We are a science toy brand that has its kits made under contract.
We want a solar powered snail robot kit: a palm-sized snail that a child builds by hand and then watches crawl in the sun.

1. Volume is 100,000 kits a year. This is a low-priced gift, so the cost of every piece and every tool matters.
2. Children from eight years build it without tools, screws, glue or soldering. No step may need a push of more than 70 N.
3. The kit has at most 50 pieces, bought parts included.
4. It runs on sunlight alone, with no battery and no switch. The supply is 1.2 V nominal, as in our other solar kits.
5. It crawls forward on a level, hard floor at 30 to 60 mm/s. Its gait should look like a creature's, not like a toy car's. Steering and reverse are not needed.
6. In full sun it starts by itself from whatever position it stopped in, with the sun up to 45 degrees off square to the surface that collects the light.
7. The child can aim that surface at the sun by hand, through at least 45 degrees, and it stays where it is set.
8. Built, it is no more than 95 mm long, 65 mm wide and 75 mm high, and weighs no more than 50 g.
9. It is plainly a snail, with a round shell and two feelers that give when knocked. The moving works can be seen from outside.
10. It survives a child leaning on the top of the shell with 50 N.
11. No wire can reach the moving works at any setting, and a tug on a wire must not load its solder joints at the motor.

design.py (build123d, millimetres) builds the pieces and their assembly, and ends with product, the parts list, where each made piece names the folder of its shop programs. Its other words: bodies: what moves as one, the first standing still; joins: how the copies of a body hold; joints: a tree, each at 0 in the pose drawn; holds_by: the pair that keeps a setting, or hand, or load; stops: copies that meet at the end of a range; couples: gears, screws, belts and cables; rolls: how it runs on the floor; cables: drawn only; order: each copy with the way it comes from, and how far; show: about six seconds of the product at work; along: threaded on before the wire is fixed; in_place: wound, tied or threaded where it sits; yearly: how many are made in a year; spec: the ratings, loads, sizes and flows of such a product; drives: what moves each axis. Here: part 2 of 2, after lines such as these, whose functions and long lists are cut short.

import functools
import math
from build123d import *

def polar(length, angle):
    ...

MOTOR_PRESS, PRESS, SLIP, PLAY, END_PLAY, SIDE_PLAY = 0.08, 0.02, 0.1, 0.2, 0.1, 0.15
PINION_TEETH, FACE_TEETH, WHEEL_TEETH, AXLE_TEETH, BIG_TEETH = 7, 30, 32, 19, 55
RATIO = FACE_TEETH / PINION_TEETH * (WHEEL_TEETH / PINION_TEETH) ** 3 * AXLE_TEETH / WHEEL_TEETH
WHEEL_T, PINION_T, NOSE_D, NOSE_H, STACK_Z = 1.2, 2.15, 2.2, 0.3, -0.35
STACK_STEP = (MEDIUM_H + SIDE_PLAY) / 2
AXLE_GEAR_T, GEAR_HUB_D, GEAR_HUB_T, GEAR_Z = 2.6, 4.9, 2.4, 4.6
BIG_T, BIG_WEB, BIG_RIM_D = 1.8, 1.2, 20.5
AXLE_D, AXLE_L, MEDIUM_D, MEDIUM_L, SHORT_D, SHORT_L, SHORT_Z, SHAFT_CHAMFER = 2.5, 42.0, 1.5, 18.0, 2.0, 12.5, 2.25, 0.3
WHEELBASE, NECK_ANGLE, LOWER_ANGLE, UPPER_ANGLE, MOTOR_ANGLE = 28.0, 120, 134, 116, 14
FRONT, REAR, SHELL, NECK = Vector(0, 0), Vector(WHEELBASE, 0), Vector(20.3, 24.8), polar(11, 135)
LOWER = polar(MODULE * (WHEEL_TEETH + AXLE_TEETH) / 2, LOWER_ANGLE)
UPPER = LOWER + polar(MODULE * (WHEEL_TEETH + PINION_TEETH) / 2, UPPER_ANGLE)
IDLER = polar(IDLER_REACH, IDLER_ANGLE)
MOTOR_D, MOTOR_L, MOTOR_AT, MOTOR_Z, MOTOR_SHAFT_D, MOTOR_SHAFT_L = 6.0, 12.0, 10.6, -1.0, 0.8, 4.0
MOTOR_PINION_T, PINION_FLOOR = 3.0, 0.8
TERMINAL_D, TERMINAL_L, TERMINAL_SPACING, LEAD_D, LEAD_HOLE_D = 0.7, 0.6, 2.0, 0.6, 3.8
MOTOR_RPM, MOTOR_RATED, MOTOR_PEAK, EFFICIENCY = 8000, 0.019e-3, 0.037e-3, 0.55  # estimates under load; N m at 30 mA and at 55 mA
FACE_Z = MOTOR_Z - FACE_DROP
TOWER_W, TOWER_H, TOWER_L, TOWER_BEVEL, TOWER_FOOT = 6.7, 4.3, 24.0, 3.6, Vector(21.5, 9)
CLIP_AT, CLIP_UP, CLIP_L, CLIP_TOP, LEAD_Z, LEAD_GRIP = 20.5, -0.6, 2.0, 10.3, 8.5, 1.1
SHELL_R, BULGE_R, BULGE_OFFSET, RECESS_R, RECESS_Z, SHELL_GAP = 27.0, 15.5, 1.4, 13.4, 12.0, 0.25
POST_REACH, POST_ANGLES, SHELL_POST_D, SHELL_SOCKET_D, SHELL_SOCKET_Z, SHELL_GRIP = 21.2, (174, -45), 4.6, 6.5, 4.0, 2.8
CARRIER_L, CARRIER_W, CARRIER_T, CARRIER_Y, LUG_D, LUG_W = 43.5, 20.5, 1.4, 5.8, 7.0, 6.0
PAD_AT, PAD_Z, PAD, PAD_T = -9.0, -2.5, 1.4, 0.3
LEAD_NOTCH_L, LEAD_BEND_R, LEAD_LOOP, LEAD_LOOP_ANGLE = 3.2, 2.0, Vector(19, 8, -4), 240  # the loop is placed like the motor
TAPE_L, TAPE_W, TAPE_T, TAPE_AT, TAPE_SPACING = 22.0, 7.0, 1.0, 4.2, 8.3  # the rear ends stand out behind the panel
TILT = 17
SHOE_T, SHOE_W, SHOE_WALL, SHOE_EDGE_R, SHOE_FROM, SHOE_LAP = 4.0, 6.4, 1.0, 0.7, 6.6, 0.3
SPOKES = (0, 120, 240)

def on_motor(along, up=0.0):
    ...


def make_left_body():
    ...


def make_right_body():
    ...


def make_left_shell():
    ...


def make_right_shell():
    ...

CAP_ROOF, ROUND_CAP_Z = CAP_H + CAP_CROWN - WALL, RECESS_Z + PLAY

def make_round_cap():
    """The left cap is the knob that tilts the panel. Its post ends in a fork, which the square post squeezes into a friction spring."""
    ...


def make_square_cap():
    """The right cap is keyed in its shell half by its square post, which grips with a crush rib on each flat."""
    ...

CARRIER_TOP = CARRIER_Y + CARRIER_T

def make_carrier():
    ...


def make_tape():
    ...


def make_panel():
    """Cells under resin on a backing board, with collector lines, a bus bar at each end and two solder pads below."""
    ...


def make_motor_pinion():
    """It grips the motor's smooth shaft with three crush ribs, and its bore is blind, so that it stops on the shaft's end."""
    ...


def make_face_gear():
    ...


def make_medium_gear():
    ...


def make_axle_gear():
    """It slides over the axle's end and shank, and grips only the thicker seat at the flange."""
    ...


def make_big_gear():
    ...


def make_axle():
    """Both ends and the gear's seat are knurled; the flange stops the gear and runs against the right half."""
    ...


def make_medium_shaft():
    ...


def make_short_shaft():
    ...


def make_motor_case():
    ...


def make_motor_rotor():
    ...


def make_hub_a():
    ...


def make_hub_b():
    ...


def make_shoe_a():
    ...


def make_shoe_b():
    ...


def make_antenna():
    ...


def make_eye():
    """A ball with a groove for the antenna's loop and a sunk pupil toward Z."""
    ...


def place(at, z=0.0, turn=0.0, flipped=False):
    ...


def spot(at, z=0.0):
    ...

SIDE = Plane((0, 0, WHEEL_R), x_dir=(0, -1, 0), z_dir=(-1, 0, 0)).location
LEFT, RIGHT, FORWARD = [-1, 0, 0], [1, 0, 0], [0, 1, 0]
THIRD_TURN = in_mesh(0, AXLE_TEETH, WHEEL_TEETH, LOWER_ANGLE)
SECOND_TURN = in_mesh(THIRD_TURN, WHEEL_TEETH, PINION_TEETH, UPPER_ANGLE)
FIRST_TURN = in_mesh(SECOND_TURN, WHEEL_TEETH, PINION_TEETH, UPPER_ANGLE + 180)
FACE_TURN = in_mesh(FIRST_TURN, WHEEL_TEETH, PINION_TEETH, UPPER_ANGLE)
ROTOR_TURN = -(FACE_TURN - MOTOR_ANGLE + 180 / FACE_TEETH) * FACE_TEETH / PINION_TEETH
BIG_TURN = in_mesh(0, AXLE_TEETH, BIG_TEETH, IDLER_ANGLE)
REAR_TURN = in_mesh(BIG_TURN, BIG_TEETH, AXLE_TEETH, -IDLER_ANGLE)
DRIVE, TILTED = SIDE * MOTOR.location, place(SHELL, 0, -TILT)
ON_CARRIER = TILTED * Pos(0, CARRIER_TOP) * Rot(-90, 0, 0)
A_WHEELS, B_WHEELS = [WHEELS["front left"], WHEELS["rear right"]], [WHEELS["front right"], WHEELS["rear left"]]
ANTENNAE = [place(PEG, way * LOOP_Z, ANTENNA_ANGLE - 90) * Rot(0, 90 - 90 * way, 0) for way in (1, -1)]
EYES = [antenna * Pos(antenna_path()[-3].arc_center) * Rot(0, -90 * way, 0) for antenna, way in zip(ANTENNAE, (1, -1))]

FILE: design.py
if __name__ == "__main__":
    medium_gear, axle_gear, axle, medium_shaft, tape = make_medium_gear(), make_axle_gear(), make_axle(), make_medium_shaft(), make_tape()
    hub_a, hub_b, shoe_a, shoe_b, antenna, eye = make_hub_a(), make_hub_b(), make_shoe_a(), make_shoe_b(), make_antenna(), make_eye()
    assembly = Compound(children=[
        SIDE * make_right_body(),  # Right body-1
        SIDE * make_left_body(),  # Left body-1
        place(SHELL) * make_right_shell(),  # Right shell-1
        place(SHELL) * make_left_shell(),  # Left shell-1
        place(SHELL, -RECESS_Z, flipped=True) * make_square_cap(),  # Square cap-1
        place(SHELL, ROUND_CAP_Z, -TILT) * make_round_cap(),  # Round cap-1
        TILTED * make_carrier(),  # Carrier-1
        *[ON_CARRIER * Pos(TAPE_AT, way * TAPE_SPACING / 2) * tape for way in (1, -1)],  # Foam tape
        ON_CARRIER * Pos(0, 0, TAPE_T) * make_panel(),  # Solar panel-1
        DRIVE * make_motor_case(),  # Motor case-1
        DRIVE * make_motor_rotor(),  # Motor rotor-1
        DRIVE * Pos(0, 0, MOTOR_SHAFT_L + PINION_FLOOR) * Rot(0, 0, ROTOR_TURN) * Rot(180, 0, 0) * make_motor_pinion(),  # Motor pinion-1
        *[place(at) * medium_shaft for at in (UPPER, LOWER)],  # Medium shaft
        place(IDLER, SHORT_Z) * make_short_shaft(),  # Short shaft-1
        place(UPPER, FACE_Z, FACE_TURN) * make_face_gear(),  # Face gear-1
        place(LOWER, STACK_Z, FIRST_TURN) * medium_gear,  # Medium gear-1
        place(UPPER, STACK_Z + STACK_STEP, SECOND_TURN) * medium_gear,  # Medium gear-2
        place(LOWER, STACK_Z + 2 * STACK_STEP, THIRD_TURN) * medium_gear,  # Medium gear-3
        place(IDLER, GEAR_Z, BIG_TURN, True) * make_big_gear(),  # Big gear-1
        place(FRONT, GEAR_Z, 0, True) * axle_gear,  # Axle gear-1
        place(REAR, GEAR_Z, REAR_TURN, True) * axle_gear,  # Axle gear-2
        *[place(at) * axle for at in (FRONT, REAR)],  # Axle
        *[wheel * hub_a for wheel in A_WHEELS],  # Hub A
        *[wheel * hub_b for wheel in B_WHEELS],  # Hub B
        *[wheel * Rot(0, 0, spoke) * Pos(0, 0, -SHOE_LAP) * shoe_a for wheel in A_WHEELS for spoke in SPOKES],  # Shoe A
        *[wheel * Rot(0, 0, spoke) * Pos(0, 0, -SHOE_LAP) * shoe_b for wheel in B_WHEELS for spoke in SPOKES],  # Shoe B
        *[at * antenna for at in ANTENNAE],  # Antenna
        *[at * eye for at in EYES],  # Eye
    ])


def copies(piece, first, last):
    return [f"{piece}-{k}" for k in range(first, last + 1)]


def made(name, material, finish, **more):
    return {name: {"folder": name.lower().replace(" ", "_"), "material": material, "finish": finish, **more}}


def hinge(name, at, z=0.0):
    return {"name": name, "type": "hinge", "on": "frame", "moves": name, "at": spot(at, z), "axis": LEFT}


def gearing(follows, drive, follower, driver, between):
    return {"follows": follows, "drive": drive, "ratio": -driver / follower, "between": between}


def lead(way, finish):
    """From a pad of the panel through the carrier's notch, in a slack loop to the clip, and round the motor housing's corner to a terminal.
    Both leads keep to the right side, where there is no gear; way 1 is the rear one. Between notch and clip lie 21 mm:
    the steepest tilt takes 18, and it would take 26 to reach the big gear."""
    beside, apart, r = way * (LEAD_GRIP - LEAD_D) / 2, way * TERMINAL_SPACING / 2, LEAD_BEND_R
    level, low = CARRIER_TOP + TAPE_T / 2, CLIP_UP - CLIP_L / 2 - r + beside
    housing = SIDE * Pos(UPPER) * Rot(0, 0, MOTOR_ANGLE)
    right, down, back = Vector(0, 0, -1), Vector(0, -1, 0), Vector(1, 0, 0)
    corner, mouth = Vector(TOWER_L, low, -LEAD_Z), Vector(TOWER_L, apart, MOTOR_Z)
    across = (mouth - corner).normalized()
    on_panel = (((PAD_AT + apart, level + PAD_T / 2, PAD_Z - PAD / 2), right), ((PAD_AT + beside, level, r - LEAD_Z), right), ((PAD_AT + beside, level - r, -LEAD_Z), down))
    on_housing = (
        (LEAD_LOOP + polar(beside, LEAD_LOOP_ANGLE + 90), polar(1, LEAD_LOOP_ANGLE)),
        *(((CLIP_AT + beside, CLIP_UP + end * CLIP_L / 2, -LEAD_Z), down) for end in (1, -1)), ((CLIP_AT + r, low, -LEAD_Z), back),
        (corner, back), (corner + (back + across) * r, across), (mouth + (back - across) * r, across), (mouth, -back),
        ((MOTOR_AT + MOTOR_L + TERMINAL_L, apart, MOTOR_Z), -back))
    return {"d": LEAD_D, "finish": finish, "through": [
        [body, list(Plane(frame).from_local_coords(at)), list(Plane(frame).from_local_coords(heading) - frame.position)]
        for body, frame, points in (("panel", TILTED, on_panel), ("frame", housing, on_housing)) for at, heading in points]}


BLUE, AMBER, WHITE = "clear #00a8cc plastic", "clear #f5b733 plastic", "white plastic"
MOTOR_NAME = "coreless DC motor 0612, 1.2 V 30 mA, 14000 rpm"
SHAFT_WAY = list(DRIVE.z_axis.direction)
SHOES = {"front left": copies("Shoe A", 1, 3), "rear right": copies("Shoe A", 4, 6), "front right": copies("Shoe B", 1, 3), "rear left": copies("Shoe B", 4, 6)}
HUBS = {"front left": "Hub A-1", "rear right": "Hub A-2", "front right": "Hub B-1", "rear left": "Hub B-2"}
# The panel tilts until the carrier's underside meets one of the shell's two posts.
OVERRUN = math.degrees(math.asin((CARRIER_Y - SHELL_SOCKET_D / 2 - END_PLAY) / POST_REACH))
TILT_RANGE = [round(TILT + POST_ANGLES[1] - OVERRUN, 1), round(TILT + POST_ANGLES[0] - 180 + OVERRUN, 1)]

product = {
    "name": "Solar snail",
    "yearly": 100000,
    "pieces": {
        **{k: v for name in ("Right body", "Left body", "Square cap", "Round cap", "Carrier", "Hub A", "Hub B", "Shoe A", "Shoe B", "Eye") for k, v in made(name, "ABS", BLUE).items()},
        **made("Right shell", "ABS", AMBER), **made("Left shell", "ABS", AMBER),
        **{k: v for name in ("Motor pinion", "Face gear", "Medium gear", "Big gear", "Axle gear") for k, v in made(name, "acetal (POM)", WHITE).items()},
        **{k: v for name in ("Axle", "Medium shaft", "Short shaft") for k, v in made(name, "steel C45", "nickel").items()},
        **made("Antenna", "stainless spring steel 301", "stainless steel", flexible=True),
        **made("Foam tape", "foam", "black foam"),
        "Solar panel": {"bought": "solar panel 1.2 V 75 mA, 28 x 18", "finish": "#26232b plastic", "grams": 1.5},
        "Motor case": {"bought": MOTOR_NAME, "finish": "nickel", "grams": 1.4},
        "Motor rotor": {"bought": MOTOR_NAME, "finish": "steel", "grams": 0.06},
    },
    "bodies": {
        "frame": ["Right body-1", "Left body-1"],
        "front axle": ["Axle-1", "Axle gear-1", "Hub A-1", "Hub B-1", *SHOES["front left"], *SHOES["front right"]],
        "rear axle": ["Axle-2", "Axle gear-2", "Hub A-2", "Hub B-2", *SHOES["rear left"], *SHOES["rear right"]],
        "big gear": ["Big gear-1"], "third gear": ["Medium gear-3"], "second gear": ["Medium gear-2"], "first gear": ["Medium gear-1"],
        "face gear": ["Face gear-1"], "rotor": ["Motor rotor-1", "Motor pinion-1"],
        "panel": ["Round cap-1", "Carrier-1", "Foam tape-1", "Foam tape-2", "Solar panel-1"],
    },
    "joins": [
        # Halves, studs, caps, carrier and shoes slide together and grip on crush ribs; the axles' gears and hubs grip on short knurls.
        # The motor's pinion has crush ribs too. The motor is pressed between the right half's ribs, and the left half shuts it in.
        *([a, b, "press"] for a, b in (
            ("Left body-1", "Right body-1"), ("Left shell-1", "Right shell-1"), ("Left shell-1", "Left body-1"), ("Right shell-1", "Right body-1"),
            ("Square cap-1", "Right shell-1"), ("Carrier-1", "Round cap-1"), ("Motor case-1", "Right body-1"),
            ("Motor pinion-1", "Motor rotor-1"), ("Axle gear-1", "Axle-1"), ("Axle gear-2", "Axle-2"))),
        *([HUBS[wheel], "Axle-1" if "front" in wheel else "Axle-2", "press"] for wheel in HUBS),
        *([copy, HUBS[wheel], "press"] for wheel in HUBS for copy in SHOES[wheel]),
        # The tape is self-adhesive and no glue is put on
        *([tape, other, "glue"] for tape in copies("Foam tape", 1, 2) for other in ("Carrier-1", "Solar panel-1")),
        # Each antenna's lower loop is sprung on its peg.
        ["Antenna-1", "Left body-1", "clamp"], ["Antenna-2", "Right body-1", "clamp"],
        ["Eye-1", "Antenna-1", "snap"], ["Eye-2", "Antenna-2", "snap"],
    ],
    "joints": [
        hinge("front axle", FRONT), hinge("rear axle", REAR), hinge("big gear", IDLER, GEAR_Z - BIG_T / 2),
        hinge("third gear", LOWER, STACK_Z + 3 * STACK_STEP), hinge("second gear", UPPER, STACK_Z + 2 * STACK_STEP),
        hinge("first gear", LOWER, STACK_Z + STACK_STEP), hinge("face gear", UPPER),
        {**hinge("rotor", on_motor(MOTOR_AT), MOTOR_Z), "axis": SHAFT_WAY},
        # The fork's jaws are drawn free, reaching into the socket that squeezes them
        {**hinge("panel", SHELL), "range": TILT_RANGE, "holds_by": ["Round cap-1", "Square cap-1"]},
    ],
    "stops": [{"joint": "panel", "at": end, "between": ["Carrier-1", "Right shell-1"]} for end in TILT_RANGE],
    "couples": [
        gearing("third gear", "front axle", WHEEL_TEETH, AXLE_TEETH, ["Medium gear-3", "Axle gear-1"]),
        gearing("second gear", "third gear", PINION_TEETH, WHEEL_TEETH, ["Medium gear-2", "Medium gear-3"]),
        gearing("first gear", "second gear", PINION_TEETH, WHEEL_TEETH, ["Medium gear-1", "Medium gear-2"]),
        gearing("face gear", "first gear", PINION_TEETH, WHEEL_TEETH, ["Face gear-1", "Medium gear-1"]),
        gearing("rotor", "face gear", PINION_TEETH, FACE_TEETH, ["Motor pinion-1", "Face gear-1"]),
        gearing("big gear", "front axle", BIG_TEETH, AXLE_TEETH, ["Big gear-1", "Axle gear-1"]),
        gearing("rear axle", "big gear", AXLE_TEETH, BIG_TEETH, ["Axle gear-2", "Big gear-1"]),
    ],
    "drives": [{"joint": "front axle", "by": ["Motor case-1", "Motor rotor-1"], "rated": round(MOTOR_RATED * RATIO * EFFICIENCY, 4),
                "peak": round(MOTOR_PEAK * RATIO * EFFICIENCY, 4), "speed": round(MOTOR_RPM * 6 / RATIO), "brake": False}],
    # The hooks walk rather than roll: the snail bobs by up to 1.2 mm, and with all four in step needs 2.0 of the drive's 2.5 mN m to climb the next hook
    "rolls": {"along": FORWARD, "wheels": [[wheel.split()[0] + " axle", *SHOES[wheel]] for wheel in SHOES], "driven_by": "front axle"},
    # One rail: in full sun the panel gives 1.2 V open and 75 mA shorted, about 55 mA behind the amber shell.
    # Its red and black leads (32 AWG) run straight to the motor, which draws about 30 mA and may stall without harm.
    "cables": [lead(1, "red plastic"), lead(-1, "black plastic")],
    # Motor and panel come soldered to their leads. From the motor's step on, the panel lies beside the body on its carrier, on 39 mm of free lead.
    # The left shell goes on without it. The carrier then goes on from the open right side, and the leads are pressed into their clip.
    "order": [
        {"group": "panel on carrier", "steps": [
            {"put": ["Solar panel-1"]}, *({"put": pieces, "from": list(-TILTED.y_axis.direction), "travel": 6} for pieces in (copies("Foam tape", 1, 2), ["Carrier-1"]))]},
        {"put": ["Right body-1"]},
        # An antenna's loop goes edgewise through the slit, is turned inside the head and is pushed onto its peg
        {"put": ["Antenna-2"], "in_place": "threaded"},
        {"put": ["Eye-2"], "from": list(EYES[1].z_axis.direction), "travel": 6},
        {"put": ["Medium shaft-1", "Medium shaft-2", "Short shaft-1"], "from": LEFT, "travel": 15},
        {"put": ["Face gear-1"], "from": LEFT, "travel": 15},
        {"group": "motor", "steps": [{"put": ["Motor case-1", "Motor rotor-1"]}, {"put": ["Motor pinion-1"], "from": SHAFT_WAY, "travel": 5}]},
        {"put": ["@motor"], "from": LEFT, "travel": 15},
        *({"put": [gear], "from": LEFT, "travel": 12} for gear in (*copies("Medium gear", 1, 3), "Big gear-1")),
        *(step for k, name in ((1, "front shaft"), (2, "rear shaft")) for step in (
            {"group": name, "steps": [{"put": [f"Axle-{k}"]}, {"put": [f"Axle gear-{k}"], "from": LEFT, "travel": 24}]},
            {"put": ["@" + name], "from": LEFT, "travel": 32})),
        {"group": "left half", "steps": [
            {"put": ["Left body-1"]}, {"put": ["Antenna-1"], "in_place": "threaded"}, {"put": ["Eye-1"], "from": list(EYES[0].z_axis.direction), "travel": 6}]},
        {"put": ["@left half"], "from": LEFT, "travel": 28},
        {"put": ["Left shell-1"], "from": LEFT, "travel": 28},
        {"put": ["Round cap-1"], "from": LEFT, "travel": 25},
        {"put": ["@panel on carrier"], "from": RIGHT, "travel": 12},
        {"put": ["Right shell-1"], "from": RIGHT, "travel": 28},
        {"put": ["Square cap-1"], "from": RIGHT, "travel": 15},
        *(step for side, way in (("left", LEFT), ("right", RIGHT)) for step in (
            {"put": [HUBS["front " + side], HUBS["rear " + side]], "from": way, "travel": 12},
            {"put": SHOES["front " + side] + SHOES["rear " + side], "from": way, "travel": 8})),
    ],
    "show": [
        {"move": {"panel": -30}, "seconds": 1},
        {"move": {"panel": 10}, "seconds": 1},
        {"move": {"front axle": 720}, "seconds": 4, "steady": True},
    ],
    # It carries nothing; the load is a child leaning on the shell.
    "spec": {"grams": 40, "size": [81, None, None], "volts": 1.2, "loads": [{"on": "Left shell-1", "newtons": 50, "way": [0, 0, -1], "at": spot(SHELL + Vector(0, SHELL_R))}]},
}
